A group of chip plants that still runs 150 mm wafers has its carriers walked between process tools by hand. Night staff are short, and every trip brings particles and risks a dropped lot. The group wants a mobile cobot for its cleanrooms: a self-driving vehicle with a six-axis collaborative arm. It fetches wafer carriers, takes them along on its deck and sets them on the tools' load ports. It works round the clock in aisles shared with people, who must be able to stop it from any side and lead the arm by hand. It is wiped down daily with alcohol. Plant staff must be able to exchange a failed arm joint on site.

The carriers exist already. One has a base of 212 x 200 mm, stands 223 mm high and weighs up to 3 kg full. Along each side, on walls 184 mm apart, runs a flange 8 mm thick, 173.5 mm above the base.

The maker is a robot builder with machining, sheet metal, welding, electronics and assembly. Regional suppliers cast, mould, forge, extrude, print and coat for it.

| Target or limit | Value |
|---|---|
| Volume | 200 a year |
| Arm payload, gripping device included | 11 kg |
| Arm reach | 1,300 mm |
| Deck load | 2,000 N |
| Size when travelling, at most | 1,250 x 900 x 1,700 mm |
| Mass unladen, at most | 360 kg |
| Travel speed, at least | 1.2 m/s |
| Load ports | 900 mm high; carrier's middle up to 800 mm from the vehicle's side |
| Set-down position | ±1 mm |
| Floor unevenness under the vehicle | 6 mm |
| Unattended recharge, at most | 2 h |
| Air cleanliness | ISO 14644-1 class 5 |
| Tool interface | ISO 9409-1-50-7-M6 |
| Safety | ISO 3691-4, ISO 10218-1 |

The designer's answer:

### What the loads come to

The hardest case for the arm is 11 kg held out level. I put the load's centre at the carrier's middle, 225 mm beyond the tool flange. With links of 590, 535 and 178 mm the flange reaches 1,303 mm from the second axis. The load then takes 11 x 9.81 x 1.528 = 165 N·m there. The moving arm, estimated at 25 kg with its centre 0.74 m out, adds 181 N·m, so axis 2 must hold about 346 N·m.

The hardest case for the vehicle is that moment to the side, plus whatever the arm adds when it speeds up or stops.

### Where the arm stands

An arm in the middle of the deck would leave two fields of 382 mm. At one end it leaves 763 mm in one piece, so it goes there. To carry one carrier over another, the wrist must pass at 690 + 223 + 135 = 1,048 mm. A pedestal of 195 mm puts axis 2 at 1,185 mm, so the forearm comes down on the deck from above. Folded, the elbow tops out at about 1,515 mm.

The pedestal's strength is a welded core, a tube of 220 x 4 mm between ground plates. Folded sheet only covers it.

### Rolling on six wheels, standing on four feet

Two driven wheels at mid-length steer by their difference, and four castors carry the ends. On a stiff frame, a 6 mm dip under a driven wheel would unload it. So each driven wheel shares a rocker with one castor, and the other two castors sit on a pivoted cross beam. The chassis rests on three pivots and every wheel keeps its load.

Three pivots are poor footing for an arm. At mid-length the edge of their triangle is 150 mm from the centre, so the vehicle rights itself with 295 x 9.81 x 0.150 = 434 N·m until the rubber stops touch. That leaves about 90 N·m over the static load.

Four self-locking floor jacks at 1,008 x 640 mm raise this to 295 x 9.81 x 0.320 = 926 N·m, and take tyres and pivots out of the positioning. At a friction of 0.6 the soles resist 0.6 x 2,894 x 0.597 = 1,037 N·m about the upright, against 600 N·m from axis 1's brake. With full deck and payload each jack carries 1.25 kN on average. A moment of 800 N·m toward one corner, the most that the controller will allow, brings that jack to about 2.0 kN. A deck load centred 250 mm forward and 160 mm toward it adds 2,000 x (0.25 / 2.016 + 0.16 / 1.28) = 498 N. The jacks are rated for 2.0 kN and take 2.5 kN at peak, so beyond that the controller must lower its limit.

Each wheel drive gives 36 N·m on a 100 mm radius, so 720 N together. Moving 510 kg at 0.5 m/s² with 2% rolling drag takes 355 N.

### Three sizes of joint, each a cartridge

Every joint is a cartridge of frameless motor, strain wave gear, crossed roller bearing, brake, torque sensor and drive board. It is run in on the bench and pushed into its link from the output side, so a failed joint comes out as a unit.

One size for all would be simpler. But the large joint's bought parts weigh 4.3 kg against 1.0 kg for the small one. In the three wrist joints that adds about 99 N·m at axis 2, which would then need 445 N·m of its 380.

| Axis | Needed, level | Rated |
|---|---|---|
| 2 | 346 N·m | 380 N·m |
| 3 | 155 N·m | 170 N·m |
| 4, 5 | 47 N·m | 50 N·m |

No weight turns axis 1, which shares axis 2's cartridge. Axis 6, at 26 N·m, allows the 11 kg to lie 240 mm off its line. Axes 4 and 5 have the thinnest margin.

### Links that are housings

The links are hollow, carry the leads and lead the motors' heat away. At 200 a year they are sand castings in A356, machined only at seats, joint faces and screw holes. The upper arm closes with a cast cover and 20 screws. As a tube with walls of about 5 mm it sees under 10 MPa at axis 2's peak of 500 N·m, so casting and stiffness set the wall, not strength. Its screw bosses are thicker than the wall, so six ribs feed those beside the joints, and the foundry must add risers and chills.

The forearm swings out to one side, so the wrist can fold ±120° beside it. The other openings get moulded PC-ABS caps, whose screw towers have 1° of draft.

### Holding a carrier that must not fall

Friction alone would fail. Two jaws at 75 N and a friction of 0.3 hold 45 N, while 3 kg lifted at 10 m/s² needs 59 N. So the flanges rest on acetal pads, steel claws reach over them, and notches take the carrier's ribs, which the brief doesn't give and the plants must confirm. The 1.5 mm lead on an 8 mm screw locks itself, so a power cut drops nothing. Guards cover the closing gap at the slides. A camera in the gripper finds the station's mark with a carrier in hand.

### Body, chassis and frame

The chassis is laser-cut S235 plate, mostly 6 mm, welded with a frame of 40 mm box tube. Pivot bores are finished after welding, because heat would move them. The deck is 10 mm aluminium on those rails. Skirt and covers are folded sheet, which needs no moulds. Of the vehicle's covers only the corner pods are moulded, since they must pass radio.

### Clean air, power and leads

No cable runs outside. Three leads pass from board to board through the joints' hollow shafts, where they twist in a PTFE liner. Fluoroelastomer lips seal each output. A filter fan blows the cabinet's air downward.

The bought battery is 51 V and 40 Ah. A coil under the floor charges it at 30 A, so 1.3 h plus the taper. Two 275° scanners at opposite corners look through a slot all round, and each corner has a stop button. A stop slows the drives, closes the brakes, then opens two contactors. The ring at the tool flange has an enabling switch for hand guiding.

### Building and servicing

Weld chassis and frame, then fit running gear and jacks. Next come electrical wall, controller, battery, skirt and corners. The pedestal core is pinned and bolted through the deck before the deck itself is screwed down. The arm grows link by link, with the leads threaded through each joint; elbow and forearm are joined on the bench first. Caps and gripper close it. Side panels pull off their rubber catches; each keeps an earth lead, because the catches insulate it.

### Check against the brief

- **Volume:** not costed. The moulds for the arm's caps, at 200 a year each, are the least sure choice.
- **Payload:** not shown yet. Static torque has 6 to 10% in hand, with the load's centre on the tool's axis 225 mm out, but on an estimated arm, which must be weighed; dynamic duty to be tested.
- **Reach:** met, 1,303 mm against 1,300.
- **Deck load:** to be tested. The plate sees about 29 MPa; frame and castors need a proof load.
- **Size:** met, about 1,111 x 776 x 1,515 mm over switches, pods and folded arm, against 1,250 x 900 x 1,700.
- **Mass:** met at an estimated 295 kg against 360, to be weighed.
- **Speed:** met, 1.5 m/s against 1.2, at the wheel drives' 860°/s.
- **Load ports:** met; at that height the carrier's middle reaches about 1,130 mm from the side, against 800.
- **Set-down within 1 mm:** to be tested.
- **Floor:** met. A jack stroke of 45 mm would leave 45 - 35 - 3 = 7 mm in hand, which covers a 6 mm dip under one sole. But with both rockers' wheels on a 6 mm rise, the rear soles need 6 x 889 / 615 = 8.7 mm. With the cross beam and one rocker on it, the front sole on that side needs 3 + 3 x 734 / 615 + 6 x 320 / 522 = 10.3 mm. So the jacks have a stroke of 50 mm, which puts 50 - 35 - 3 = 12 mm in hand. It costs the rams 5 mm of guide and leaves them 24 mm.
- **Recharge:** to be tested, because of the taper.
- **Cleanliness:** to be tested. The gripper's guide rods are covered but not sealed.
- **Tool interface:** met, with seven M6 threads on a 50 mm circle, a 31.5 mm pilot and a 6 mm dowel.
- **Safety standards:** to be tested, once risk assessment, performance levels and stopping distances are worked out.
- **Joint exchange on site:** possible by construction; the time is to be tested.
- **Wiping with alcohol:** to be tested on the painted PC-ABS.
- **Carriers on the deck:** open. Nothing in the model keeps them from sliding, so the deck needs nests.
- **Round the clock:** not shown. Running time on a charge and the life of gears, bearings and twisting leads must be calculated.
- **Stop from any side:** met, with buttons on all four corners.
- **Leading by hand:** to be tested.

Some weak spots stay open. The controller must hold the moment on the base to 800 N·m. A stop on the brakes alone, with the arm upright and swinging sideways, may pass the righting moment for an instant; I estimate that the far soles lift 3 mm and settle. The vehicle can't tip over from it. The controller holds the tool to 2 m/s, at which 36 kg of arm and load carry 0.5 x 36 x 2² = 72 J. To pass over the soles, a centre of gravity that I estimate at 0.60 m must rise to √(0.60² + 0.32²) = 0.68 m, which takes 295 x 9.81 x 0.08 = 232 J. The lift itself must be measured, at full speed and payload, before the vehicle works beside people. Before that, axis 2's brake must grip more softly than its 600 N·m, or the jacks stand wider. The cabinet is vented, so the whole rates only IP 20. The ratings of the boards' thermal pads and surge arrays must be confirmed before ordering.

design.py (build123d, millimetres) builds the pieces and their assembly, and ends with product, the parts list, where each made piece names the folder of its shop programs. Its other words: bodies: what moves as one, the first standing still; joins: how the copies of a body hold; joints: a tree, each at 0 in the pose drawn; stops: copies that meet at the end of a range; couples: gears, screws, belts and cables; rolls: how it runs on the floor; cables: drawn only; order: each copy with the way it comes from, and how far; show: about six seconds of the product at work; along: threaded on before the wire is fixed; carries: the load of its use; yearly: how many are made in a year; spec: the ratings, loads, sizes and flows of such a product; drives: what moves each axis; tools: tool points with their payload; tolerances: datums, sizes and fits that matter, by piece. Part 1 of 5:

FILE: design.py
"""Mobile cleanroom cobot: a differential-drive vehicle with a six-axis arm of 11 kg payload and 1,300 mm reach."""
import math
from bisect import bisect
from collections import namedtuple
from functools import cache
from itertools import accumulate
from types import SimpleNamespace

from build123d import *


# ---------------------------------------------------------------- vehicle, outside
HALF_L = 540
HALF_W = 375
SKIRT_LOW, SKIRT_TOP, SKIRT_CORNER, SKIRT_DIP = 37, 155, 45, 141
SHEET, PANEL, SEAM = 2, 4, 0.5
SLOT_X, SLOT_Y, SLOT_CORNER = 474, 335, 80
BAND_LOW, BAND_X, BAND_Y = 181, (-425, 466), 372
CABINET_LOW, CABINET_TOP, DECK, DECK_EDGE = 207, 680, 10, 3
DECK_TOP = CABINET_TOP + DECK
CORNER_LOW, CORNER_TOP = 57, 93  # the cabinet's corners are cut at 45 degrees, more at the top
PANEL_X, PANEL_GAP, END_Y = 428, 4, 240
GROOVE_W, GROOVE_DEEP = 5, 1.5
GROOVE_ARCS = [((-22, 533), (148, 559), (402, 496)), ((-42, 407), (148, 450), (402, 368)), ((-351, 238), (-296, 331), (-218, 419)), ((-228, 238), (-172, 312), (-99, 374))]
GROOVE_LINES = [((-23, 510), (-36, 434)), ((-197, 410), (-122, 382))]
STOP_Z, PANEL_HOLE = 650, 22.5  # IEC 60947-5-1 mounting hole
POD_Z, POD_CHIN, POD_OUT, POD_BACK_W, POD_FRONT_W, POD_WALL, POD_BLEND = (478, 626), 524, 46, 80, 66, 3, 2.5
COATS = 0.12  # the powder on a cover and the paint on its pod
STRIP_Z, STRIP_W, STRIP_SCREW_Z = (347, 475), 12, 338
SCANNER_AT, SCANNER_R, SCANNER_BACK, SCANNER_Z = (-493, -328), 43, 35, (144, 157, 196, 240, 286)
NOTCH_X, NOTCH_Y = 466, 280
A1_X, MOUNT_Z, PEDESTAL_PLATE = -381, 885, 6
PEDESTAL_FOOT, PEDESTAL_HEAD, PEDESTAL_SLANT = (158, 345, 65), (141, 320, 63), 1.12  # half length, half width, half of the side facet
DOME_Y, DOME_R, DOME_BASE_D, DOME_SEAT = -250, 26, 80, 9
AERIAL_AT = (-216, 115)

# ---------------------------------------------------------------- vehicle, inside
PLATE, FLOOR_LOW, WEB_Y, FLOOR_HALF = 6, 40, 140, 155
FLOOR_TOP, CABINET_FLOOR = FLOOR_LOW + PLATE, CABINET_LOW + PLATE
WEB_X, CROSS_WEB_X = (-465, 358), (-455, 110, 285, 345)  # The last two cross webs carry the beam's pin.
BUMPER_T, BUMPER_HALF, BUMPER_TOP, BUMPER_END, SKIRT_SCREW_Y = 12, 325, 98, 122, (30, 120)
BUMPER_X = HALF_L - SHEET - BUMPER_T
SKIRT_SCREW_Z = 75
WHEEL_R, WHEEL_W, WHEEL_Y, RIM_D, WHEEL_CIRCLE, WHEEL_WEB = 100, 44, 278, 170, 50, 10
DRIVE_D, DRIVE_L, DRIVE_CIRCLE, DRIVE_FACE = 90, 190, 104, 17
ROCKER_Y, ROCKER_T, ROCKER_TOP, PIVOT, SWING = 261, 12, 178, (-230, 120), 1.5
BEAM_X, BEAM_Z, BUFFER_ARM, BUFFER_D, BUFFER_H = 385, 140, 180, 25, 24
AXLE_D, JOURNAL_D, BUSH_D, BOSS_D, BOSS_L = 30, 25, 32, 50, 40
CASTOR_X, CASTOR_H, CASTOR_R, CASTOR_TRAIL, CASTOR_HOLES, PAD = -390, 128, 50, 35, (80, 60), (110, 90, 12)
TUBE, TUBE_WALL, TAPPED_WALL, SOCKET_HOLE = 40, 3, 4, 22
CATCH_HOLE, CATCH_LIP, LIFT_Z, LIFT_D = 14, 2, 615, 22
TAB_W, TAB_T, TAB_L, TAB_FOOT = 6.3, 0.8, 12, (20, 12)  # IEC 61210 flat tab
EARTH_Y, EARTH_Z, EARTH_LOOP = 240, 530, (60, 90)  # the earth tabs on the mounting wall; how far a lead's slack stands off and hangs down
JACK_W, JACK_Y, JACK_Z, JACK_BACK, JACK_MOTOR = 44, 320, (46, 138), 58, (36, 90, 80)  # the motor: across, long, and its height
JACK_X, JACK_SCREW_Y, JACK_SCREW_Z = BUMPER_X - JACK_W / 2, (26, 50), (58, 108)  # the screws count inboard from the ram
RAM_D, PISTON, SOLE_D, SOLE_T, JACK_GAP, JACK_STROKE = 30, (36, 10), 40, 3, 35, 50  # the gap is from the lifted sole to the floor
WHEEL_SLOT, WHEEL_ROOM = 120, 6  # in the top plate: along the tyre, and beside it
SIDE_POST, END_POST = (415, HALF_W - PANEL - CATCH_LIP - TUBE / 2), (HALF_L - SHEET - TUBE / 2, END_Y)
POST_L = CABINET_TOP - TUBE - CABINET_FLOOR
CROSS_RAIL_X = (2 * A1_X + END_POST[0], 90, SIDE_POST[0])
STUD_Z, COVER_SCREW_Z, COVER_SCREW_OFF = (350, 565), (310, 600), 10
DECK_SCREW_X = (-150, 340)
CORE_D, CORE_WALL, CORE_BASE, CORE_TOP, CORE_BOLT_Y = 220, 4, (300, 300, 9.5), (250, 250, 19.5), 120
CORE_PIN_Y, CORE_PIN_L, PIN_SLOT, BASE_PIN, DIAMOND_LAND, DIAMOND_PLAY = 60, 18, 11, (8, 24), 1.6, 0.06
HAND_HOLE = 150  # through deck, core and plate, to the board of A1
BATTERY_X, BATTERY, CONTROLLER_X, CONTROLLER = 320, (340, 260, 180), -250, (392, 300, 134)
BOARD_WALL_X, BOARD_WALL, RAIL_Z, RAIL_L = 0, (540, 400, 40), 310, 540
FAN_AT, COIL_X = (-230, 255), 230
CABLE_HOLES, GROMMET_HOLE, DOME_HOLE = [(115, -200), (115, 200), (70, 0)], 32, 20
JACK_WAY, JACK_HOLE = (412, 190), 20  # for a jack's leads, through the top plate

# ---------------------------------------------------------------- arm
A1_FACE, A2_HEIGHT, UPPER_ARM, FOREARM, FLANGE = 185, 300, 590, 535, 178
A2_FACE, A3_FACE, A4_FACE, A5_FACE, A6_FACE = 101, 77, 130, 66, 94  # the output faces, from the axis before
UPPER_ANGLE, FOREARM_ANGLE = 25, -119
WALL, CAP_WALL = 5, 2.5
SEAM_BOSS_R, KNUCKLE_BOSS_R, FOREARM_BOSS_R = 7, 6, 6.5  # the cast bosses for the screws of the cover and the caps
PLAY, SEAT_PLAY, TIGHT = 0.04, 0.12, 0.01  # on the diameter: of pilots, of a cartridge in its milled seat, and of pressed rings
DOWEL_POSITION = 0.03  # from A6 to the gripper: the zone of a pilot, and of the dowel's hole beside it
DOWEL_SLOT, CLOCK_PLAY = 1, 0.2  # the room of a dowel beside a pilot: along its slot in a link's web, and in a torque sensor's hole
FOOT_R, FOOT_RIM, FOOT_CONE, COLUMN_R, FOOT_CIRCLE, SCALLOP_R = 135, 21, 62, 94, 245, 32
UPPER_SPLIT, SEAM_STOCK = 150, 2  # from the arm's middle plane to the seam of the upper arm's cover; both halves are parted so far beyond it
# x, half depth, body's back, cover's crown
UPPER_STATIONS = [(-96, 96, 43, 72), (45, 90, 43, 71), (126, 78, 45, 67), (207, 73.5, 49, 63), (289, 72, 53, 60), (371, 72, 56, 57), (453, 75, 59, 55), (533, 81, 62, 53), (667, 80, 62, 51)]
UPPER_ROWS = [(x, -half, half, -back, crown, (2.3, 3), 0) for x, half, back, crown in UPPER_STATIONS]
UPPER_ENDS = dict(start=(96, "dome"), end=(77, "dome"))
# x, y, height of the head's seat on the cover
UPPER_EDGE_SCREWS = [(-51, 72, 24), (45, 82, 25.5), (126, 70.5, 24), (207, 66, 23), (289, 64.5, 22.5), (371, 64.5, 21.5), (453, 67.5, 20.5), (533, 73.5, 19), (618, 66, 19)]
UPPER_SCREWS = [(-86, 0, 26), (657, 0, 20.5), *((x, side * y, z) for x, y, z in UPPER_EDGE_SCREWS for side in (1, -1))]
UPPER_RIBS, UPPER_BOSS_R, COVER_WALL, COVER_SCREW, COVER_LINE, COVER_LINE_W, COVER_FORK = (166, 330, 412), (92, 76), 4.5, 35, (0, 578), 2.4, 36
FEED_RIB_IN, FEED_RIB_DOWN = 10, 8  # a round rib feeds each boss beside a drum: its axis inside the drum, and its end under the seam
# x, y from, y to, half depth, fullness
FOREARM_STATIONS = [(A4_FACE - 6, -69.5, 69.5, 69.5, 2), (170, -71.5, 71.5, 71.5, 2), (215, -70, 73, 71, 2), (273, -56, 82, 66, 2), (330, -24, 106, 61.5, 2), (385, 24, 138, 60.5, 2.1), (440, 61, 162, 60, 2.3), (490, 72, 169, 57, 2.5), (FOREARM, 76, 168, 48, 2.5)]
FOREARM_ROWS = [(x, y0, y1, -half, half, n, 0) for x, y0, y1, half, n in FOREARM_STATIONS]
FOREARM_END_R, FOREARM_CAP_Y, FOREARM_CAP_H, FOREARM_CAP_CIRCLE = 64, 174, 30, 110
BALL_R, WRIST_R, WRIST_SCREW = 68.5, 65.5, (52, 43)
WRIST_RING_R, WRIST_SEAT = WRIST_R - CAP_WALL - SEAM, 39
HUB_RIM, HUB_R, HUB_BORE_R, HUB_CIRCLE, TOOL_PLATE, RING_END_R = 17, 45, 36, 81, 10, 54
HUB_SEAM, HUB_SEAM_W, HUB_SEAM_DEEP = 7, 1, 0.5  # the line round the hub's rim
RING_LIP, LUG_ANGLES, LUG_R, LUG_SLOT, LUG_PLAY = 3, (135, 225, 315), 44, 10, 0.3  # the guide ring's lugs fit the hub's slots one way round only
TOOL_CIRCLE, TOOL_PILOT, TOOL_FACE_D = 50, 31.5, 63  # ISO 9409-1-50-7-M6

# ---------------------------------------------------------------- gripper, from the tool flange
FINGER_X, FINGER_KNEE, FINGER_HALF, FINGER_TIP, FINGER_Y, FINGER_T = (7, 333), 86, 38.5, 19, 109, 6
FINGER_SLOT, SLIDE_SCREWS = (38, 96, 17, 30), [(20, 29), (20, 0), (20, -29), (80, -29)]
PAD_X, PAD_Z, PAD_T, PAD_SCREWS = (150, 331), 28.5, 16, [(286, 4), (305, 4), (324, 4), (218, 3), (233, 3)]
GRIP_BODY, GRIP_BACK, GRIP_SIDE, GRIP_ROOF = (92, 110, 76), 14, 10, 12
ROD_X, SPINDLE_X, SPINDLE_Z, ROD_D, GRIP_MOTOR_D, STROKE, LEAD = (34, 82), 58, -5, 8, 28, 15, 1.5
OVERTRAVEL, FLANGE_T, CARRIER_OUT = 2, 8, 240  # of an empty jaw beyond the grip; of the carrier's flanges; its way out between the fingers
GRIP_BUFFER, BUFFER_STEM, BUFFER_X = (16, 1.5), (6, 8), 19  # the rubber in the pads, from the carrier's middle
CLAW_X, CLAW_W, CLAW_REACH = 225.5, 26, 18
GUARD_HALF, GUARD_Z, GUARD_PLAY, GUARD_LAP, GUARD_SCREW = 36, (-34, 9.5), 0.5, 2, (20, -26)  # the sleeves over the slides' ends
CAMERA_W, CAMERA_L, CAMERA_BACK, CAMERA_TILT, LENS = 40, 28, (-20, 4), 30, (14, 4)  # It looks down and back by the tilt
RIB_X, RIB_D, NOTCH_DEEP = 35, 12, 6  # the carrier's ribs, from its middle, and the pads' notches for them
DOME_LUG_X, DOME_LUG = 62, (24, 8, 9)  # on the carrier's flanges
CARRIER_X, CARRIER_DOOR, CARRIER_DOME, CARRIER_LOW, CASSETTE = 225, (212, 200, 15), (188, 184, 179), -135, (148, 150, 150)


# ---------------------------------------------------------------- joint cartridges
def cartridge(**sizes):
    """One size of joint. Depths count from the output face into the link that holds it."""
    c = SimpleNamespace(**sizes)
    c.roller_end = SEAL_LAND + c.roller[2]
    c.housing_end = c.roller_end + 2
    c.sensor_back = c.housing_end + SENSOR_FLANGE
    c.ledge = c.sensor_back + SUPPORT_FLANGE
    c.tie_seat = c.ledge - TIE_SCREW - 0.5
    c.flange_end, c.cup_start = c.roller_end - DISC_SPIGOT, c.roller_end + DISC_RIM
    c.boss = c.cup_circle + HEAD[c.cup_m] + 1
    c.gear_end = c.cup_start + c.gear_length
    c.spline_start = c.gear_end - c.spline[1]
    c.sensor_floor = c.spline_start - c.floor
    c.cage = c.spline[0] + 3
    c.gauge = (c.sensor_back + 2 + c.sensor_floor) / 2
    c.gauge_r = c.tube[0] / 2 - c.gauge_hole / 2 - 0.2
    c.bearing_start = c.gear_end + 1.5
    c.bearing_end = c.bearing_start + c.big[3]
    c.hub_end = c.bearing_end - 2
    c.stack_start = c.gear_end + 18
    c.stack_end = c.stack_start + c.stack
    c.brake_start = c.stack_end + 6
    c.brake_end = c.brake_start + c.brake
    c.rear = c.brake_end + REAR_FLANGE
    c.board = c.rear + SPACER
    c.ledge_r, c.ledge_end = c.tube[1] / 2 + 0.5, c.ledge + c.ledge_t
    c.support_circle, c.brake_circle, c.barrel, c.board_d = c.stator + 7, c.stator - 13, c.stator + 15, c.stator + 17
    c.gauge_mouth = min(c.board_d / 2 - 1, c.gauge_r - 4.3)
    c.bolt_angles = [angle for angle in range(30, 360, c.bolt_step) if angle != 180]  # 0 and 180 are left for the dowel and the tie screws
    c.rim_circle = c.roller[0] - 2 * c.rim_m - 2
    return c


PITCH = {2.5: 0.45, 3: 0.5, 4: 0.7, 5: 0.8, 6: 1, 8: 1.25, 10: 1.5, 12: 1.75}
CLEAR = {2.5: 2.9, 3: 3.4, 4: 4.5, 5: 5.5, 6: 6.6, 8: 9, 10: 11}  # ISO 273 medium
HEAD = {2.5: 4.5, 3: 5.5, 4: 7, 5: 8.5, 6: 10, 8: 13, 10: 16}  # ISO 4762
SEAL_LAND, SPIGOT, REAR_FLANGE, SPACER, TIE_SCREW = 8, 3, 4, 10, 25
SENSOR_FLANGE, SUPPORT_FLANGE, CLOCK_PIN, CLOCK_ANGLE, WINDOW_H, GAUGE_ANGLES = 4, 6, 16, 45, 10, (135, 315)
DISC_SPIGOT, DISC_RIM, RIM_SCREW, SPLINE_SCREWS, BRAKE_FLAT = 2, 3, 12, 12, 1
NIP = 0.2  # air under both clamps of the roller bearing, so that their screws bear on its rings, which may be 0.12 under width
SLIDE_FIT, SHAFT_STEP = 0.02, 1.6  # on the diameter: of the hollow shaft in its bearings, and of the steps at its ends
SHAFT_END, LINER, LINER_TIGHT, BUNDLE_R = 6, 0.3, 0.09, 2.1  # the shaft's end behind the rear flange, its liner's wall and oversize, and the circle on which its three leads lie
RING_T, RING_GROOVE, RING_DEEP = 1, 1.1, 0.8  # the spiral retaining ring behind the rotor's bearing
BOARD_BORE, BOARD_T = 20, 1.6
GAP_PAD_T, GAP_PAD_EDGE = 11.5, 31  # the thermal pad's free thickness, and its inner edge, which leaves it room to bulge beside the motor's encoder ring
TAIL_Y, TAIL_X, INLET_Y, INLET_X, PLUG_UP = 22, (-6, 0, 6), -28, (-11, -2, 6.5), 6  # a board's pigtail and its inlets: minus, plus, control
LEAD_HOLE, PHASE_D, THIN_PHASE_D, PHASE_PITCH = 4, 3, 2.2, 6  # AWG 12 in the large motors and AWG 16 in the others, both in PTFE
BRAKE_LEAD, ENABLE_SOCKET, HEAD_X, HEAD_ANGLES = (30.5, -8), (2.5, -17.5), (14, 29), (0, -50)  # on the board
LARGE = cartridge(name="large", roller=(120, 150, 16), seal=(130, 145), outer=176, circle=163, m=6, mount_screw=40, mount_seat=7, tube=(141, 149), ledge_t=15, out_circle=90, out_m=8, out_screw=25, bolt_step=30, rim_m=5, web=11, spigot=66, pin=6,
                  shaft=(19, 25), gear=40, cup=102, gear_length=53, cup_circle=50, cup_m=8, cup_boss=6, cup_screw=20, spline=(135, 24), spline_circle=120, spline_m=6, spline_screw=20, wave=18,
                  cage_wall=2.5, window=82, floor=6, gauge_hole=2.5, lead_r=48,
                  big=("6809", 45, 58, 7), small=("6805", 25, 37, 7), hub_circle=36, hub_m=3, stator=115, stack=30, rotor=(74, 86), sleeve=(44, 50), brake=16,
                  motor="48 V 4.7 Nm 4000 rpm 2 kW, 0.093 Nm/A", amps=60, holding=5, grams=dict(roller=720, gear=1700, motor=1280, brake=560))
MEDIUM = cartridge(name="medium", roller=(80, 120, 16), seal=(90, 110), outer=146, circle=133, m=5, mount_screw=40, mount_seat=6, tube=(116, 122), ledge_t=13, out_circle=66, out_m=6, out_screw=20, bolt_step=30, rim_m=4, web=9, spigot=50, pin=5,
                   shaft=(15, 20), gear=32, cup=82, gear_length=44, cup_circle=42, cup_m=6, cup_boss=5, cup_screw=20, spline=(110, 20), spline_circle=100, spline_m=5, spline_screw=16, wave=16,
                   cage_wall=2, window=69, floor=5, gauge_hole=2.5, lead_r=38,
                   big=("6808", 40, 52, 7), small=("6804", 20, 32, 7), hub_circle=31, hub_m=3, stator=85, stack=23, rotor=(52, 62), sleeve=(38, 45), brake=14,
                   motor="48 V 2.3 Nm 3400 rpm 0.8 kW, 0.103 Nm/A", amps=30, holding=2.5, grams=dict(roller=700, gear=890, motor=590, brake=320))
SMALL = cartridge(name="small", roller=(60, 90, 13), seal=(68, 82), outer=112, circle=101, m=4, mount_screw=35, mount_seat=6, tube=(81, 88), ledge_t=15, out_circle=48, out_m=5, out_screw=16, bolt_step=60, rim_m=4, web=8, spigot=34, pin=4,
                  shaft=(11, 15), gear=20, cup=51, gear_length=34, cup_circle=24, cup_m=4, cup_boss=4, cup_screw=16, spline=(70, 12), spline_circle=62, spline_m=3, spline_screw=12, wave=12,
                  cage_wall=1.5, window=43, floor=4, gauge_hole=4, lead_r=31.5,
                  big=("6806", 30, 42, 7), small=("6802", 15, 24, 5), hub_circle=23.5, hub_m=2.5, stator=69, stack=10, rotor=(42, 50), sleeve=(29, 35), brake=12,
                  motor="48 V 0.7 Nm 4400 rpm 0.32 kW, 0.084 Nm/A", amps=16, holding=1, grams=dict(roller=300, gear=280, motor=220, brake=170))

# An L-shaped link: a barrel along y that holds one cartridge, and a neck down z that is bolted to another. Its cap lies beyond y + z = cut.
Knuckle = namedtuple("Knuckle", "holds on r face back round reach neck cut bosses")
SHOULDER = Knuckle(LARGE, LARGE, COLUMN_R, A2_FACE, 90, 60, A2_HEIGHT - A1_FACE, (94, 93.5, 80), 35, [(80, 20), (78, -50)])
ELBOW = Knuckle(MEDIUM, SMALL, 78, A3_FACE, 90, 50, A4_FACE, (69.5, 71, 66), 42, [(63, 18), (67, -42)])


# ================================================================ sketches, holes and lofts
UP, DOWN, EAST, WEST, NORTH, SOUTH = (0, 0, 1), (0, 0, -1), (1, 0, 0), (-1, 0, 0), (0, 1, 0), (0, -1, 0)
ABOUT_X, ABOUT_Y = Plane((0, 0, 0), NORTH, DOWN), Plane.XY  # for profiles of (radius, length) about those axes
DRILL_POINT = math.tan(math.radians(20))


def polar(r, angle, z=0.0):
    return (r * math.cos(math.radians(angle)), r * math.sin(math.radians(angle)), z)


def bolt_circle(d, count, z, first=0):
    return [polar(d / 2, first + k * 360 / count, z) for k in range(count)]


def at_angles(d, angles, z):
    return [polar(d / 2, angle, z) for angle in angles]


def four(x, y):
    return [(x, y), (-x, y), (-x, -y), (x, -y)]


def box_points(x0, x1, y0, y1, r=0):
    return [(x0, y0, r), (x1, y0, r), (x1, y1, r), (x0, y1, r)]


def octagon(x, y, cut_x, cut_y, r=0):
    quarter = [(x, y - cut_y), (x - cut_x, y)]
    return [(a * u, b * v, r) for a, b in four(1, 1) for u, v in quarter[::a * b]]


def corners(points):
    """A closed outline as (point, None) or (point, middle of the arc that leads to it). A third number rounds a corner, or chamfers it if negative."""
    out = []
    for before, here, after in zip(points[-1:] + points[:-1], points, points[1:] + points[:1]):
        p, size = Vector(here[:2]), here[2] if len(here) > 2 else 0
        a, b = (Vector(before[:2]) - p).normalized(), (Vector(after[:2]) - p).normalized()
        half = math.radians(a.get_angle(b)) / 2
        if size > 0:
            run = size / math.tan(half)
            out += [(p + a * run, None), (p + b * run, p + (a + b).normalized() * (size / math.sin(half) - size))]
        else:
            out += [(p - a * size, None), (p - b * size, None)] if size else [(p, None)]
    return out


def outline(points, plane=Plane.XY):
    path = corners(list(points))
    edges = [Edge.make_line(a, b) if mid is None else Edge.make_three_point_arc(a, mid, b) for (a, _), (b, mid) in zip(path[-1:] + path[:-1], path) if (a - b).length > 1e-6]
    return plane * Face(Wire(edges))


def level(z):
    return Plane.XY.offset(z)


def prism(points, low, high, plane=Plane.XY, mode=Mode.ADD):
    extrude(outline(points, plane.offset(low)), high - low, dir=plane.z_dir, mode=mode)


def block(x, y, z, r=0, mode=Mode.ADD):
    prism(box_points(*x, *y, r), *z, mode=mode)


def turned(profile, mode=Mode.ADD):
    revolve(outline(profile, Plane.XZ), Axis.Z, mode=mode)


def spun(profile, axis):
    return Solid.revolve(outline(profile, {"x": ABOUT_X, "y": ABOUT_Y, "z": Plane.XZ}[axis]), 360, {"x": Axis.X, "y": Axis.Y, "z": Axis.Z}[axis])


def ring(bore, d, low, high, edge=0):
    return [(bore / 2, low, -edge * bool(bore)), (d / 2, low, -edge), (d / 2, high, -edge), (bore / 2, high, -edge * bool(bore))]


def deep(profile):
    """A cartridge's profile of (diameter, depth) as (radius, z)."""
    return [(d / 2, -t, *rest) for d, t, *rest in profile]


def rod(at, way, d, length, taper=0):
    plane = Plane(at, z_dir=way)
    return Solid.make_cone(d / 2, d / 2 - length * math.tan(math.radians(taper)), length, plane) if taper else Solid.make_cylinder(d / 2, length, plane)


def half_space(at, way):
    return Solid.make_box(2000, 2000, 1000, Plane(Plane(at, z_dir=way).from_local_coords((-1000, -1000, 0)), z_dir=way))


Bore = namedtuple("Bore", "kind at way d depth blind head over", defaults=(False, 0, 0))


def plain(at, way, d, depth):
    return Bore("plain", Vector(at), Vector(way), d, depth)


def tapped(at, way, m, depth, blind=False):
    """Through a wall of that depth, or blind for a screw that goes in so far."""
    return Bore("tapped", Vector(at), Vector(way), m, round(depth + (1.5 * PITCH[m] + 0.3) * blind, 1), blind)


def reamed(at, way, d, depth, blind=False):
    return Bore("reamed", Vector(at), Vector(way), d, depth, blind)


def jig_reamed(at, way, d, depth):
    """Blind, and reamed as deep as it is drilled."""
    return Bore("jig reamed", Vector(at), Vector(way), d, depth, True)


def counterbored(at, way, m, depth, head):
    return Bore("counterbored", Vector(at), Vector(way), m, depth, False, head)


def sunk(at, way, d, depth):
    """With a flat floor."""
    return Bore("sunk", Vector(at), Vector(way), d, depth)


def countersunk(at, way, m, depth):
    return Bore("countersunk", Vector(at), Vector(way), m, depth)


def core_drill(hole):
    """Diameter and full depth of the drill that goes first."""
    if hole.kind == "tapped":
        return round((hole.d - PITCH[hole.d]) * 20 + 0.4) / 20, hole.depth + (1.5 * PITCH[hole.d] + 0.2) * hole.blind
    if "reamed" in hole.kind:
        return hole.d - 0.2, hole.depth + (hole.blind and hole.kind == "reamed")
    return (hole.d if hole.kind in ("plain", "sunk") else CLEAR[hole.d]), hole.depth


def hole_solid(hole):
    core, depth = core_drill(hole)
    if hole.kind == "counterbored":
        steps = [(HEAD[hole.d] / 2 + 0.5, 0), (HEAD[hole.d] / 2 + 0.5, hole.head), (core / 2, hole.head), (core / 2, depth)]
    elif hole.kind == "countersunk":
        steps = [(1.12 * hole.d + 0.1, 0), (core / 2, 1.12 * hole.d + 0.1 - core / 2), (core / 2, depth)]
    else:
        steps = [(hole.d / 2, 0), (hole.d / 2, hole.depth), *([(core / 2, hole.depth), (core / 2, depth)] if depth > hole.depth else [])]
    return Plane(hole.at, z_dir=hole.way) * spun([(0, 0), *steps, (0, depth + hole.blind * core / 2 * DRILL_POINT)], "z")


def drill(holes):
    add([hole_solid(hole) for hole in holes], mode=Mode.SUBTRACT)


def section(x, y0, y1, z0, z1, n, mid, slope, side):
    """The outline across X at x: y0 to y1 wide at height mid, z0 to z1 high. n: 2 an ellipse, 3 full. Both halves lean in from mid by slope, the draft."""
    y, half, edges = (y0 + y1) / 2, (y1 - y0) / 2, []
    for high, power in zip((z1 - mid, z0 - mid), n):
        lean = min(slope * abs(high), 0.6 * half)
        turns = [k * math.pi / 400 for k in range(401)]
        rise = [abs(math.sin(t)) ** (2 / power) if 0 < k < 400 else 0 for k, t in enumerate(turns)]
        fine = [Vector(x, y + (half - lean * r) * math.copysign(abs(math.cos(t)) ** (2 / power), math.cos(t)), mid + high * r) for t, r in zip(turns, rise)]
        run = [0, *accumulate((b - a).length for a, b in zip(fine, fine[1:]))]
        spots = [(bisect(run, s := run[-1] * k / 12) - 1, s) for k in range(1, 12)]
        points = [fine[0], *(fine[i] + (fine[i + 1] - fine[i]) * ((s - run[i]) / (run[i + 1] - run[i])) for i, s in spots), fine[-1]]
        ways = [Vector(0, -lean, way * high).normalized() * (run[-1] / 12) for way in (1, -1)]
        edges.append(Edge.make_spline(points, ways, parameters=list(range(13)), scale=False))
    return Wire([edges[side < 0], Edge.make_line((x, y0, mid), (x, y1, mid))] if side else edges)


def domed(row, depth):
    """Rows that close an end over that depth."""
    x, y0, y1, z0, z1, n, mid = row
    y = (y0 + y1) / 2
    return [(x + depth * (1 - math.sqrt(1 - f * f)), y + (y0 - y) * f, y + (y1 - y) * f, mid + (z0 - mid) * f, mid + (z1 - mid) * f, n, mid) for f in (0.12, 0.2, 0.3, 0.4, 0.5, 0.6, 0.7, 0.8, 0.87, 0.93, 0.97, 0.99, 1)]


def even(rows):
    """Rows at even steps, on curves that pass through the given ones and never overshoot them."""
    flat = [(*r[:5], *(r[5] if isinstance(r[5], tuple) else (r[5], r[5])), r[6]) for r in rows]
    steps = [math.hypot(b[0] - a[0], max(abs(v - u) for u, v in zip(a[1:5], b[1:5]))) for a, b in zip(flat, flat[1:])]
    rates = [[(v - u) / h for u, v in zip(a, b)] for a, b, h in zip(flat, flat[1:], steps)]
    slopes = [rates[0], *([2 * p * q / (p + q) if p * q > 0 else 0 for p, q in zip(a, b)] for a, b in zip(rates, rates[1:])), rates[-1]]
    out, count = [], min(max(round(sum(steps) / 15), 20), 40)
    for i in range(count):
        s, k = i * sum(steps) / (count - 1), 0
        while k < len(steps) - 1 and s > steps[k]:
            s, k = s - steps[k], k + 1
        t, h = s / steps[k], steps[k]
        r = [(1 + 2 * t) * (1 - t) ** 2 * a + t * (1 - t) ** 2 * h * p + t * t * (3 - 2 * t) * b + t * t * (t - 1) * h * q for a, b, p, q in zip(flat[k], flat[k + 1], slopes[k], slopes[k + 1])]
        out.append((*r[:5], (r[5], r[6]), r[7]))
    return out


def body(rows, wall=0.0, start=None, end=None, side=0, past=0, draft=1.5):
    """A smooth solid along X through the rows, or with wall the room inside it. side: 1 or -1 gives the half above or below the widest line, and so far past it."""
    if wall:
        slope = lambda k, i: (rows[min(k + 1, len(rows) - 1)][i] - rows[max(k - 1, 0)][i]) / (rows[min(k + 1, len(rows) - 1)][0] - rows[max(k - 1, 0)][0])
        rows = [(r[0], *(r[i] + wall * math.hypot(1, slope(k, i)) * (1 if i % 2 else -1) for i in range(1, 5)), *r[5:]) for k, r in enumerate(rows)]
    for way, how in ((1, start), (-1, end)):
        first, *rest = rows[::way]
        if how:
            rows = (domed((first[0] + way * wall, *first[1:]), way * (how[0] - wall)) + rest)[::way]
    rows = [(*r[:6], r[6] - side * (past + bool(wall))) for r in even(rows)]
    near = [(rows[max(k - 1, 0)], rows[min(k + 1, len(rows) - 1)]) for k in range(len(rows))]
    steep = [min(math.hypot(1, max(abs(b[1] - a[1]), abs(b[2] - a[2])) / (b[0] - a[0])), 4) for a, b in near]
    return Solid.make_loft([section(*r, math.tan(math.radians(draft)) * s, side) for r, s in zip(rows, steep)])


def frame(at, z, x=None):
    return Location(Plane(at, x_dir=x, z_dir=z))


def point(place, at=(0, 0, 0)):
    return (place * Pos(*at)).position


def heading(place, way=UP):
    return point(place, way) - point(place)


def carried(place, holes):
    return [hole._replace(at=point(place, hole.at), way=heading(place, hole.way)) for hole in holes]


# ================================================================ the arm's links
def seat_holes(c):
    """In the ledge that a cartridge is screwed to, in the cartridge's coordinates."""
    return [*(tapped(p, DOWN, c.m, c.mount_seat + c.mount_screw - c.ledge, True) for p in at_angles(c.circle, c.bolt_angles, -c.ledge)),
            reamed(clock_spot(c, c.ledge), DOWN, c.pin, c.housing_end + CLOCK_PIN + 1 - c.ledge, True)]


def clock_spot(c, depth):
    """Of the dowel that clocks torque sensor and stator support in the link."""
    return polar(c.circle / 2, CLOCK_ANGLE, -depth)


def web_holes(c):
    """In the web that is screwed to a cartridge's output flange."""
    return [plain(p, UP, CLEAR[c.out_m], c.web) for p in at_angles(c.out_circle, c.bolt_angles, 0)]


def dowel_slot(c):
    """The centres of its ends, and its width. It points at the pilot, so that the dowel only clocks the link."""
    return [((c.out_circle + side * DOWEL_SLOT) / 2, 0) for side in (-1, 1)], c.pin + PLAY


def pad_r(c):
    return (c.out_circle + HEAD[c.out_m]) / 2 + 0.5


def seat(c, place):
    """Bores the seat and the ledge for a cartridge, and taps its holes."""
    add(place * spun(deep([(0, -5), (c.outer + 1, -5), (c.outer + 1, SEAM), (c.outer, SEAM + 0.5), (c.outer, c.ledge), (2 * c.ledge_r, c.ledge), (2 * c.ledge_r, c.ledge_end + 6), (0, c.ledge_end + 6)]), "z"), mode=Mode.SUBTRACT)
    drill(carried(place, seat_holes(c)))


def web(c, place):
    """Bores the pilot for an output flange's spigot, faces the pad behind it, drills its holes and mills the dowel's slot."""
    add(place * spun([(0, -1), (c.spigot / 2 + 0.5, -1), (c.spigot / 2 + 0.5, 0), (c.spigot / 2, 0.5), (c.spigot / 2, c.web), (pad_r(c), c.web), (pad_r(c), c.web + 3), (0, c.web + 3)], "z"), mode=Mode.SUBTRACT)
    drill(carried(place, web_holes(c)))
    ends, width = dowel_slot(c)
    with BuildSketch(Plane(place)) as slot:
        SlotCenterPoint((c.out_circle / 2, 0), ends[1], width)
    extrude(slot.sketch, c.web, mode=Mode.SUBTRACT)


def pad(c, place, stock=0):
    return place * rod((0, 0, c.web - 3), UP, 2 * pad_r(c) - 1, 3 + stock, 3)


FOOT_SEAT = frame((0, 0, A1_FACE), UP, EAST)
FOOT_BOLTS = bolt_circle(FOOT_CIRCLE, 4, FOOT_RIM, 45)
FOOT_SINK = 9
FOOT_HOLES = [counterbored(p, DOWN, 10, FOOT_RIM, FOOT_SINK) for p in FOOT_BOLTS]
FOOT_PINS, FOOT_PIN_DEEP = at_angles(224, (37, 233), 0), 9  # They fit one way round only
FOOT_PIN_HOLES = [jig_reamed(p, UP, BASE_PIN[0], FOOT_PIN_DEEP + 1) for p in FOOT_PINS]


def foot_skin(low, high, floor):
    profile = [(0, low), (FOOT_R + 0.5, low), (FOOT_R, FOOT_RIM, 3), (COLUMN_R + 2, FOOT_CONE, 6), (COLUMN_R - 0.2, high), (0, high)]
    return spun(profile, "z").cut(*(rod(p, UP, 2 * SCALLOP_R, FOOT_CONE, -2) for p in bolt_circle(2 * FOOT_R, 4, floor, 45)))


def foot_room(bore, low=-6, high=A1_FACE + 6):
    top = A1_FACE - LARGE.ledge_end
    profile = [(0, low), (FOOT_R - 11, low), (FOOT_R - 12, FOOT_RIM, 8), (COLUMN_R - 4, FOOT_CONE - 5, 15), (COLUMN_R - 5.5, top - 14, 8), (bore, top), (bore, high), (0, high)]
    return spun(profile, "z").cut(*(rod(p, UP, 2 * SCALLOP_R + 12, FOOT_CONE + 20, -2) for p in bolt_circle(2 * FOOT_R, 4, -8, 45)))


def make_foot():
    with BuildPart() as part:
        add(foot_skin(0, A1_FACE - SEAM, FOOT_RIM))
        add(foot_room(LARGE.ledge_r - 2), mode=Mode.SUBTRACT)
        seat(LARGE, FOOT_SEAT)
        drill(FOOT_HOLES + FOOT_PIN_HOLES)
    return part.part


def knuckle_seat(k):
    return frame((0, -k.face, 0), SOUTH, EAST)


def knuckle_web(k):
    return frame((0, 0, -k.reach), UP, NORTH)


def knuckle_cut(k):
    """The plane of the cap's seam; its y runs up the slope."""
    return frame((0, k.cut / 2, k.cut / 2), (0, 1, 1), WEST)


def knuckle_screws(k):
    return [knuckle_cut(k) * Pos(side * x, y) for x, y in k.bosses for side in (1, -1)]


def neck(k, wall, low):
    foot, waist, top = (r - wall for r in k.neck)
    return spun([(0, low), (foot, low), (waist, -0.55 * k.reach, 150), (top, 0), (0, 0)], "z")


def knuckle_skin(k, stock=0):
    barrel = spun([(0, SEAM - k.face - stock), (k.r, SEAM - k.face - stock), (k.r, k.back, k.round), (0, k.back)], "y")
    return barrel + neck(k, 0, -k.reach - stock)


def knuckle_room(k, bore, stock=0):
    end = k.holds.ledge_end - k.face
    barrel = spun([(0, -k.face - 6), (bore, -k.face - 6), (bore, end), (k.r - WALL, end + 5, 4), (k.r - WALL, k.back - WALL, k.round - WALL), (0, k.back - WALL)], "y")
    collar = spun([(0, -k.face - 10), (k.r - 1, -k.face - 10), (k.r - 1, end - 4), (bore + 3, end + 6), (0, end + 6)], "y")
    room = barrel + (neck(k, WALL + 1, k.on.web - 0.5 - k.reach) - collar)
    return room.cut(pad(k.on, knuckle_web(k), stock))


def knuckle_bosses(k, stock=0):
    return [place * spun([(0, -19), (KNUCKLE_BOSS_R, -11), (KNUCKLE_BOSS_R, 1 + stock), (0, 1 + stock)], "z") for place in knuckle_screws(k)]


def knuckle_holes(k):
    return [tapped(point(place), heading(place, DOWN), 4, 7, True) for place in knuckle_screws(k)]


def make_knuckle(k):
    with BuildPart() as part:
        add(knuckle_skin(k))
        add(knuckle_room(k, k.holds.ledge_r - 2).cut(*knuckle_bosses(k)), mode=Mode.SUBTRACT)
        split(bisect_by=Plane(knuckle_cut(k)), keep=Keep.BOTTOM)
        seat(k.holds, knuckle_seat(k))
        web(k.on, knuckle_web(k))
        drill(knuckle_holes(k))
    return part.part


def make_shoulder():
    return make_knuckle(SHOULDER)


def make_elbow():
    return make_knuckle(ELBOW)


CAP_SEAT, TOWER_H, MOULD_DRAFT = 5, 90, 1


def screw_towers(spots, m):
    """The bosses of a moulded cap, which stand on the faces that they are screwed to."""
    return [rod(p, UP, HEAD[m] + 4, TOWER_H, -MOULD_DRAFT) for p in spots]


def screw_wells(spots, m, seat_h):
    r = HEAD[m] / 2 + 0.5
    return [Pos(p) * spun([(0, -1), (CLEAR[m] / 2, -1), (CLEAR[m] / 2, seat_h), (r, seat_h), (r + TOWER_H * math.tan(math.radians(MOULD_DRAFT)), TOWER_H), (0, TOWER_H)], "z") for p in spots]


def cap_spots(k):
    return [(side * x, y, 0) for x, y in k.bosses for side in (1, -1)]


def make_knuckle_cap(k):
    """The cap on the far side, standing on its seam"""
    barrel = lambda wall: knuckle_cut(k).inverse() * spun([(0, -k.face), (k.r - wall, -k.face), (k.r - wall, k.back - wall, k.round - wall), (0, k.back - wall)], "y")
    with BuildPart() as part:
        add(barrel(0))
        add(barrel(CAP_WALL).cut(*screw_towers(cap_spots(k), 4)), mode=Mode.SUBTRACT)
        split(bisect_by=Plane.XY)
        add(screw_wells(cap_spots(k), 4, CAP_SEAT), mode=Mode.SUBTRACT)
    return part.part


def make_shoulder_cap():
    return make_knuckle_cap(SHOULDER)


def make_elbow_cap():
    return make_knuckle_cap(ELBOW)


UPPER_WEBS = [(LARGE, frame((0, 0, A2_FACE - UPPER_SPLIT), UP, EAST)), (MEDIUM, frame((UPPER_ARM, 0, A3_FACE - UPPER_SPLIT), UP, EAST))]
UPPER_HOLES = [tapped((x, y, 0), DOWN, 4, COVER_SCREW - z, True) for x, y, z in UPPER_SCREWS]
COVER_HOLES = [counterbored((x, y, 50), DOWN, 4, 50, 50 - z) for x, y, z in UPPER_SCREWS]


@cache
def upper_body(side, wall=0):
    return body(UPPER_ROWS, wall, side=side, past=SEAM_STOCK, **UPPER_ENDS)


def upper_bosses(side):
    return [rod((x, y, -5 * side), (0, 0, side), 2 * SEAM_BOSS_R, 83, -1.5) for x, y, _ in UPPER_SCREWS]


def feed_rib_spots():
    """Where the ribs meet the joint faces: one for each boss that stands on the side of a drum."""
    ways = [(place, r, Vector(x - point(place).X, y)) for (_, place), r in zip(UPPER_WEBS, UPPER_BOSS_R) for x, y, _ in UPPER_SCREWS if y]
    return [point(place) + way.normalized() * (r - FEED_RIB_IN) for place, r, way in ways if way.length < r + SEAM_BOSS_R]


def upper_arm_skin(stock=0):
    """The back half of the upper arm, with a drum toward each joint."""
    return upper_body(-1).fuse(*(rod(point(place, (0, 0, -stock)), UP, 2 * r - 3, -point(place).Z - 6 + stock, -1.5) for (_, place), r in zip(UPPER_WEBS, UPPER_BOSS_R)))


def upper_arm_rooms(stock=0):
    wells = [rod(point(place, (0, 0, c.web - 2)), UP, 2 * r - 18, -point(place).Z - c.web - 1, -2) for (c, place), r in zip(UPPER_WEBS, UPPER_BOSS_R)]
    ribs = [Solid.extrude(outline([(x - 3.5, -70), (x + 3.5, -70), (x + 2, -26), (x - 2, -26)], Plane.XZ.offset(-100)), (0, -200, 0)) for x in UPPER_RIBS]
    feed_ribs = [rod((p.X, p.Y, -FEED_RIB_DOWN), DOWN, 2 * SEAM_BOSS_R, -p.Z - FEED_RIB_DOWN, -1.5) for p in feed_rib_spots()]
    pads = [pad(c, place, stock) for c, place in UPPER_WEBS]
    return [room.cut(*upper_bosses(-1), *ribs, *pads).cut(*feed_ribs) for room in (upper_body(-1, WALL), *wells)]


def make_upper_arm():
    with BuildPart() as part:
        add(upper_arm_skin())
        for room in upper_arm_rooms():
            add(room, mode=Mode.SUBTRACT)
        split(bisect_by=Plane.XY, keep=Keep.BOTTOM)
        for c, place in UPPER_WEBS:
            web(c, place)
        drill(UPPER_HOLES)
    return part.part


def cover_skin():
    """The cover's outside, with the line that runs along its crown and forks over each joint."""
    w = COVER_LINE_W / 2

    def half(at, angle):
        tip, off = Vector(polar(110, angle)), Vector(polar(w, angle + 90))
        return [(at + p.X, p.Y) for p in (tip - off, tip + off)]
    crotch, heel = w / math.sin(math.radians(COVER_FORK)), w * math.tan(math.radians(COVER_FORK / 2))
    upper = [(COVER_LINE[1] + crotch, 0), *half(COVER_LINE[1], COVER_FORK), (COVER_LINE[1] - heel, w), (COVER_LINE[0] + heel, w), *half(COVER_LINE[0], 180 - COVER_FORK), (COVER_LINE[0] - crotch, 0)]
    line = Solid.extrude(outline([*upper, *((x, -y) for x, y in upper[-2:0:-1])], level(22)), (0, 0, 70))
    return upper_body(1).cut(line.cut(upper_body(1, 1)))


def cover_room():
    return upper_body(1, COVER_WALL).cut(*upper_bosses(1))


def make_upper_arm_cover():
    with BuildPart() as part:
        add(cover_skin())
        add(cover_room(), mode=Mode.SUBTRACT)
        split(bisect_by=Plane.XY)
        drill(COVER_HOLES)
    return part.part


FOREARM_SEATS = [frame((A4_FACE, 0, 0), WEST, DOWN), frame((FOREARM, A5_FACE, 0), SOUTH, DOWN)]
FOREARM_CAP = frame((FOREARM, FOREARM_CAP_Y, 0), NORTH, EAST)
FOREARM_CAP_SPOTS = bolt_circle(FOREARM_CAP_CIRCLE, 3, 0)
FOREARM_HOLES = carried(FOREARM_CAP, [tapped(p, DOWN, 4, 7, True) for p in FOREARM_CAP_SPOTS])


@cache
def forearm_skin(stock=0):
    return body(FOREARM_ROWS) + Pos(FOREARM, 0, 0) * spun(ring(0, 2 * FOREARM_END_R, A5_FACE + SEAM - stock, FOREARM_CAP_Y + stock), "y")


def forearm_room(bore):
    c, r = SMALL, FOREARM_END_R - WALL
    collar = lambda big: spun(deep([(0, -20), (2 * big, -20), (2 * big, c.ledge_end + (big - bore) * 0.6), (2 * bore, c.ledge_end), (0, c.ledge_end)]), "z")
    tube = body(FOREARM_ROWS, WALL).cut(FOREARM_SEATS[0] * collar(80), FOREARM_SEATS[1] * spun(deep(ring(0, 4 * FOREARM_END_R - 4, -20, c.ledge_end + 3)), "z"))
    barrel = spun(deep([(0, -8), (2 * bore, -8), (2 * bore, c.ledge_end), (2 * r, c.ledge_end + 8, 4), (2 * r, FOREARM_CAP_Y - A5_FACE + 8), (0, FOREARM_CAP_Y - A5_FACE + 8)]), "z")
    bosses = [FOREARM_CAP * Pos(*p) * spun([(0, -24), (FOREARM_BOSS_R, -14), (FOREARM_BOSS_R, 9), (0, 9)], "z") for p in FOREARM_CAP_SPOTS]
    return tube.fuse(FOREARM_SEATS[0] * rod((0, 0, 8), DOWN, 2 * bore - 0.5, c.ledge_end + 12), FOREARM_SEATS[1] * barrel).cut(*bosses)


def make_forearm():
    with BuildPart() as part:
        add(forearm_skin())
        split(bisect_by=Plane.YZ.offset(A4_FACE + SEAM))
        add(forearm_room(SMALL.ledge_r - 2), mode=Mode.SUBTRACT)
        for place in FOREARM_SEATS:
            seat(SMALL, place)
        drill(FOREARM_HOLES)
    return part.part


def make_forearm_cap():
    """The cap on the far side"""
    dome = lambda wall: spun([(0, 0), (FOREARM_END_R - wall, 0), (FOREARM_END_R - wall - 0.6, FOREARM_CAP_H - wall, 20 - wall), (0, FOREARM_CAP_H - wall)], "z")
    tower = Solid.extrude_taper(outline(box_points(FOREARM_CAP_CIRCLE / 2 - 5.5, FOREARM_END_R + 6, -5.5, 5.5, 5)), (0, 0, FOREARM_CAP_H), -MOULD_DRAFT)
    with BuildPart() as part:
        add(dome(0))
        add(dome(CAP_WALL).cut(*(Rot(0, 0, 120 * k) * tower for k in range(3))), mode=Mode.SUBTRACT)
        add(screw_wells(FOREARM_CAP_SPOTS, 4, CAP_SEAT), mode=Mode.SUBTRACT)
    return part.part


WRIST_WEB, WRIST_SEAT_AT = frame((0, A5_FACE, 0), SOUTH, EAST), frame((A6_FACE, 0, 0), EAST, UP)

WRIST_SPOTS = [(WRIST_SCREW[0], -WRIST_SEAT, side * WRIST_SCREW[1]) for side in (1, -1)]
WRIST_HOLES = [tapped(p, NORTH, 3, 5, True) for p in WRIST_SPOTS]
WRIST_SPOT_D = 11


def wrist_ball(wall, end):
    """The ball flows into the barrel."""
    r, barrel = BALL_R - wall, WRIST_R - wall
    edges = [Edge.make_three_point_arc((0, -r), polar(r, -45), (r, 0)), Edge.make_spline([(r, 0), (barrel, 60)], [NORTH, NORTH]), Edge.make_line((barrel, 60), (barrel, end)), Edge.make_line((barrel, end), (0, end)), Edge.make_line((0, end), (0, -r))]
    return Solid.revolve(Plane((0, 0, 0), UP, NORTH) * Face(Wire(edges)), 360, Axis.X)


def wrist_skin(stock=0):
    end = A6_FACE - SEAM + stock
    collar = Rot(0, 30, 0) * rod((0, 12, 0), NORTH, 2 * FOREARM_END_R - 1, A5_FACE - 12 + stock, 1.2)
    far = (wrist_ball(0, end) + collar) & Solid.make_box(300, A5_FACE + stock, 300, Plane((-150, 0, -150)))
    return far + spun([(0, 36), (WRIST_RING_R - 16, 36), (WRIST_RING_R, 44), (WRIST_RING_R, end), (0, end)], "x")


def wrist_room(bore, stock=0):
    c, r = SMALL, BALL_R - WALL
    ball = spun([(0, -r), (r - 0.5, -r, r - 3), (r - 2.5, 36, 6), (bore, A6_FACE - c.ledge_end - 4), (bore, A6_FACE + 8), (0, A6_FACE + 8)], "x") & half_space((0, A5_FACE - c.web + 2, 0), SOUTH)
    collar = rod((0, 8, 0), NORTH, 2 * FOREARM_END_R - 13, A5_FACE - c.web - 6, 2) & half_space((34, 0, 0), WEST)
    return (ball + collar).cut(pad(c, WRIST_WEB, stock))


def make_wrist():
    with BuildPart() as part:
        add(wrist_skin())
        add(wrist_room(SMALL.ledge_r - 2), mode=Mode.SUBTRACT)
        seat(SMALL, WRIST_SEAT_AT)
        web(SMALL, WRIST_WEB)
        add([rod(p, SOUTH, WRIST_SPOT_D, 20) for p in WRIST_SPOTS], mode=Mode.SUBTRACT)
        drill(WRIST_HOLES)
    return part.part


WRIST_COVER_SEAM, WRIST_COVER_SPOTS = 0.3, [(x, z, -y) for x, y, z in WRIST_SPOTS]
WRIST_COVER_END = Plane((A6_FACE - SEAM, 0, 0), z_dir=(1, 0, math.tan(math.radians(MOULD_DRAFT))))


def make_wrist_cover():
    """It stands on its seam."""
    with BuildPart() as part:
        add(wrist_ball(0, A6_FACE))
        add(wrist_ball(CAP_WALL, A6_FACE + 1).cut(*screw_towers(WRIST_COVER_SPOTS, 3)), mode=Mode.SUBTRACT)
        split(bisect_by=level(WRIST_COVER_SEAM))
        split(bisect_by=WRIST_COVER_END, keep=Keep.BOTTOM)
        add(screw_wells(WRIST_COVER_SPOTS, 3, 3), mode=Mode.SUBTRACT)
    return part.part


HUB_END = FLANGE - A6_FACE - TOOL_PLATE
HUB_PROFILE = [(SMALL.spigot / 2, 0, -0.5), (WRIST_R, 0, -0.5), (WRIST_R, HUB_RIM, -0.3), (HUB_R, HUB_RIM), (HUB_R, HUB_END, -0.5), (HUB_BORE_R, HUB_END, -0.5), (HUB_BORE_R, SMALL.web), (SMALL.spigot / 2, SMALL.web, -0.5)]
HUB_PIN = (4, 12)
HUB_HOLES = [*web_holes(SMALL), reamed((SMALL.out_circle / 2, 0, 0), UP, SMALL.pin, SMALL.web),
             *(tapped(p, DOWN, 4, 7.5, True) for p in bolt_circle(HUB_CIRCLE, 4, HUB_END)), reamed(polar(HUB_CIRCLE / 2, 45, HUB_END), DOWN, HUB_PIN[0], HUB_PIN[1] / 2, True)]
RING_KNEE, RING_TOP, RING_WALL = HUB_RIM + 12, HUB_END + 8, 3.5
RING_SLOPE = Vector(RING_END_R + 1 - WRIST_R, 0, RING_TOP - RING_KNEE)
ENABLE_AT, ENABLE_D, ENABLE_DEEP = frame(Vector(WRIST_R - 0.5, 0, RING_KNEE) + RING_SLOPE * 0.35, (RING_SLOPE.Z, 0, -RING_SLOPE.X), NORTH), 16, 12  # the enabling switch, on the far side
ENABLE_HOLE = plain(point(ENABLE_AT, (0, 0, 0.5)), heading(ENABLE_AT, DOWN), ENABLE_D + 0.2, RING_WALL + 2.5)
HUB_LEAD_HOLE = plain((HUB_R, 0, round(point(ENABLE_AT, (0, 0, -20)).Z)), WEST, 8, HUB_R - HUB_BORE_R + 1)
TOOL_BORE, TOOL_PILOT_DEEP, PLUG_BORE = 18, 6, 12
TOOL_FLANGE_PROFILE = [(TOOL_BORE / 2, -2, -0.5), (HUB_BORE_R - PLAY / 2, -2, -0.5), (HUB_BORE_R - PLAY / 2, 0), (HUB_R + 5, 0, -0.3), (HUB_R + 5, TOOL_PLATE - 1, -0.5), (TOOL_FACE_D / 2, TOOL_PLATE - 1), (TOOL_FACE_D / 2, TOOL_PLATE, -0.3),
                       (TOOL_PILOT / 2, TOOL_PLATE, -0.5), (TOOL_PILOT / 2, TOOL_PLATE - TOOL_PILOT_DEEP), (TOOL_BORE / 2, TOOL_PLATE - TOOL_PILOT_DEEP, -0.5)]
TOOL_FLANGE_HOLES = [*(counterbored(p, DOWN, 4, TOOL_PLATE - 1, 4.5) for p in bolt_circle(HUB_CIRCLE, 4, TOOL_PLATE - 1)), reamed(polar(HUB_CIRCLE / 2, 45, TOOL_PLATE - 1), DOWN, HUB_PIN[0], TOOL_PLATE - 1),
                     *(tapped(p, DOWN, 6, TOOL_PLATE + 2) for p in bolt_circle(TOOL_CIRCLE, 8, TOOL_PLATE)[1:]), reamed((TOOL_CIRCLE / 2, 0, TOOL_PLATE), DOWN, 6, TOOL_PLATE + 2)]


def make_turned(profile, holes=()):
    with BuildPart() as part:
        turned(profile)
        if holes:
            drill(holes)
    return part.part


HUB_GROOVE, LUG_SLOT_DEEP = (2 * (WRIST_R - HUB_SEAM_DEEP), HUB_SEAM, HUB_SEAM + HUB_SEAM_W), RING_LIP + 0.5  # the groove: diameter, and z of both walls


def make_flange_hub():
    with BuildPart() as part:
        turned(HUB_PROFILE)
        turned(ring(HUB_GROOVE[0], 2 * WRIST_R, *HUB_GROOVE[1:]), Mode.SUBTRACT)
        with BuildSketch(level(HUB_END)):
            with Locations(*(Rot(0, 0, angle) * Pos(LUG_R + LUG_SLOT / 2, 0) for angle in LUG_ANGLES)):
                SlotCenterToCenter(LUG_SLOT, LUG_SLOT)
        extrude(amount=-LUG_SLOT_DEEP, mode=Mode.SUBTRACT)
        drill([*HUB_HOLES, HUB_LEAD_HOLE])
    return part.part


def make_tool_flange():
    return make_turned(TOOL_FLANGE_PROFILE, TOOL_FLANGE_HOLES)


def make_guide_ring(drilled=True):
    """The fluted black ring by which the arm is led by hand. Three lugs in its lip pass the hand's torque to the hub."""
    r, half = HUB_R + 0.3, (LUG_SLOT - LUG_PLAY) / 2
    with BuildPart() as part:
        turned([(WRIST_R - RING_WALL, HUB_RIM), (WRIST_R, HUB_RIM), (WRIST_R - 0.5, RING_KNEE, 40), (RING_END_R + 0.5, RING_TOP, 2), (HUB_R + 6.5, RING_TOP), (HUB_R + 6.3, HUB_END), (r, HUB_END), (r, HUB_END - RING_LIP),
                (RING_END_R - 0.8, HUB_END - RING_LIP, 1.5), (WRIST_R - 0.5 - RING_WALL, RING_KNEE, 36)])
        lug = Solid.extrude(outline([(LUG_R - half, -half, half - 0.1), (r + 2, -half), (r + 2, half), (LUG_R - half, half, half - 0.1)], level(HUB_END)), (0, 0, -RING_LIP))
        lug = lug.chamfer(0.5, None, lug.edges().group_by(Axis.Z)[0])
        add([Rot(0, 0, angle) * lug for angle in LUG_ANGLES])
        flute = Plane((WRIST_R + 12.2, 0, RING_KNEE + 2), z_dir=RING_SLOPE) * spun([(0, -12), (14, -12, 13), (14, 80, 13), (0, 80)], "z")
        add([Rot(0, 0, 22.5 + 45 * k) * flute for k in range(8)], mode=Mode.SUBTRACT)
        if drilled:
            drill([ENABLE_HOLE])
    return part.part


def make_enabling_switch():
    r = ENABLE_D / 2
    return make_turned([(0, -ENABLE_DEEP), (r, -ENABLE_DEEP, -0.5), (r, 0), (r + 2, 0), (r + 2, 2, 1), (r - 1, 2), (r - 1, 5, 2), (0, 5)])


def make_tool_socket():
    """It stands on the floor of the tool flange's pilot."""
    r = TOOL_BORE / 2 - 0.03
    return make_turned([(0, -16), (r, -16, -0.5), (r, 0), (r + 1.5, 0), (r + 1.5, 1), (5, 1, -0.8), (5, -6), (0, -6)])


def make_tool_plug():
    """It mates as the gripper goes onto its pilot and dowel."""
    r = PLUG_BORE / 2 - 0.03
    return make_turned([(0, -TOOL_PILOT_DEEP - 5.5), (4.9, -TOOL_PILOT_DEEP - 5.5, -0.8), (4.9, -4), (r, -4), (r, GRIP_BACK), (r + 1.5, GRIP_BACK), (r + 1.5, GRIP_BACK + 2), (0, GRIP_BACK + 2)])


# ================================================================ joint cartridges, output face at z = 0
def bearing_housing_profile(c):
    end = c.housing_end - NIP
    return deep([(c.seal[1], 1, -0.5), (c.outer - SEAT_PLAY, 1, -0.3), (c.outer - SEAT_PLAY, end, -0.5), (c.roller[1], end, -0.5), (c.roller[1], SEAL_LAND), (c.seal[1], SEAL_LAND)])


def bearing_housing_holes(c):
    return [counterbored(p, DOWN, c.m, c.housing_end - NIP - 1, head) for spots, head in ((at_angles(c.circle, c.bolt_angles, -1), c.mount_seat - 1), (bolt_circle(c.circle, 2, -1), c.tie_seat - 1)) for p in spots]


def make_bearing_housing(c):
    return make_turned(bearing_housing_profile(c), bearing_housing_holes(c))


def output_flange_profile(c):
    """The seal's land has a lead-in of 20 degrees at the end that enters the lip."""
    bore, land = c.shaft[1] - SHAFT_STEP + 0.03, c.seal[0]
    return deep([(bore, -SPIGOT, -0.5), (c.spigot - PLAY, -SPIGOT, -0.5), (c.spigot - PLAY, 0), (land, 0, -0.5), (land, SEAL_LAND - 1.6), (land - 1.2, SEAL_LAND), (c.roller[0], SEAL_LAND), (c.roller[0], c.flange_end, -0.5),
                 (c.boss, c.flange_end), (c.boss, c.cup_start, -0.3), (bore, c.cup_start, -0.3)])


def shear_pins(c, depth):
    """They pass the cup's torque into the output flange."""
    return bolt_circle(c.cup_circle, 3, -depth, 30)


def rim_spots(c, depth):
    return bolt_circle(c.rim_circle, 6, -depth, 15)


def output_flange_holes(c):
    reach = c.cup_screw - c.cup_boss
    return [*(tapped(p, DOWN, c.out_m, c.out_screw - c.web, True) for p in at_angles(c.out_circle, c.bolt_angles, 0)), reamed((c.out_circle / 2, 0, 0), DOWN, c.pin, 7, True),
            *(tapped(p, UP, c.cup_m, reach, True) for p in bolt_circle(c.cup_circle, 6, -c.cup_start)), *(reamed(p, UP, c.cup_m, reach, True) for p in shear_pins(c, c.cup_start)),
            *(tapped(p, UP, c.rim_m, RIM_SCREW - DISC_SPIGOT - DISC_RIM, True) for p in rim_spots(c, c.flange_end))]


def make_output_flange(c):
    return make_turned(output_flange_profile(c), output_flange_holes(c))


def clamp_disc_profile(c):
    """Its rim holds the roller bearing's inner ring against the arm's tilting moment."""
    bore, spigot, face = c.boss + 1, c.roller[0] - PLAY, c.flange_end + NIP
    return deep([(bore, face, -0.5), (spigot, face, -0.3), (spigot, c.roller_end), (c.seal[0], c.roller_end), (c.seal[0], c.cup_start), (bore, c.cup_start, -0.3)])


def clamp_disc_holes(c):
    return [countersunk(p, UP, c.rim_m, DISC_SPIGOT + DISC_RIM - NIP) for p in rim_spots(c, c.cup_start)]


def make_clamp_disc(c):
    return make_turned(clamp_disc_profile(c), clamp_disc_holes(c))


def hollow_shaft_profile(c):
    """It slides through its bearings. One shoulder stops on the output flange, and the other stops the encoder ring."""
    bore, d, end, last = c.shaft[0], c.shaft[1] - SLIDE_FIT, c.shaft[1] - SHAFT_STEP, c.rear + SHAFT_END
    return deep([(bore, -SPIGOT, -0.5), (end, -SPIGOT, -0.4), (end, c.cup_start), (d, c.cup_start), (d, last - 3, -0.3), (end, last - 3), (end, last, -0.4), (bore, last, -0.5)])


def make_hollow_shaft(c):
    return make_turned(hollow_shaft_profile(c))
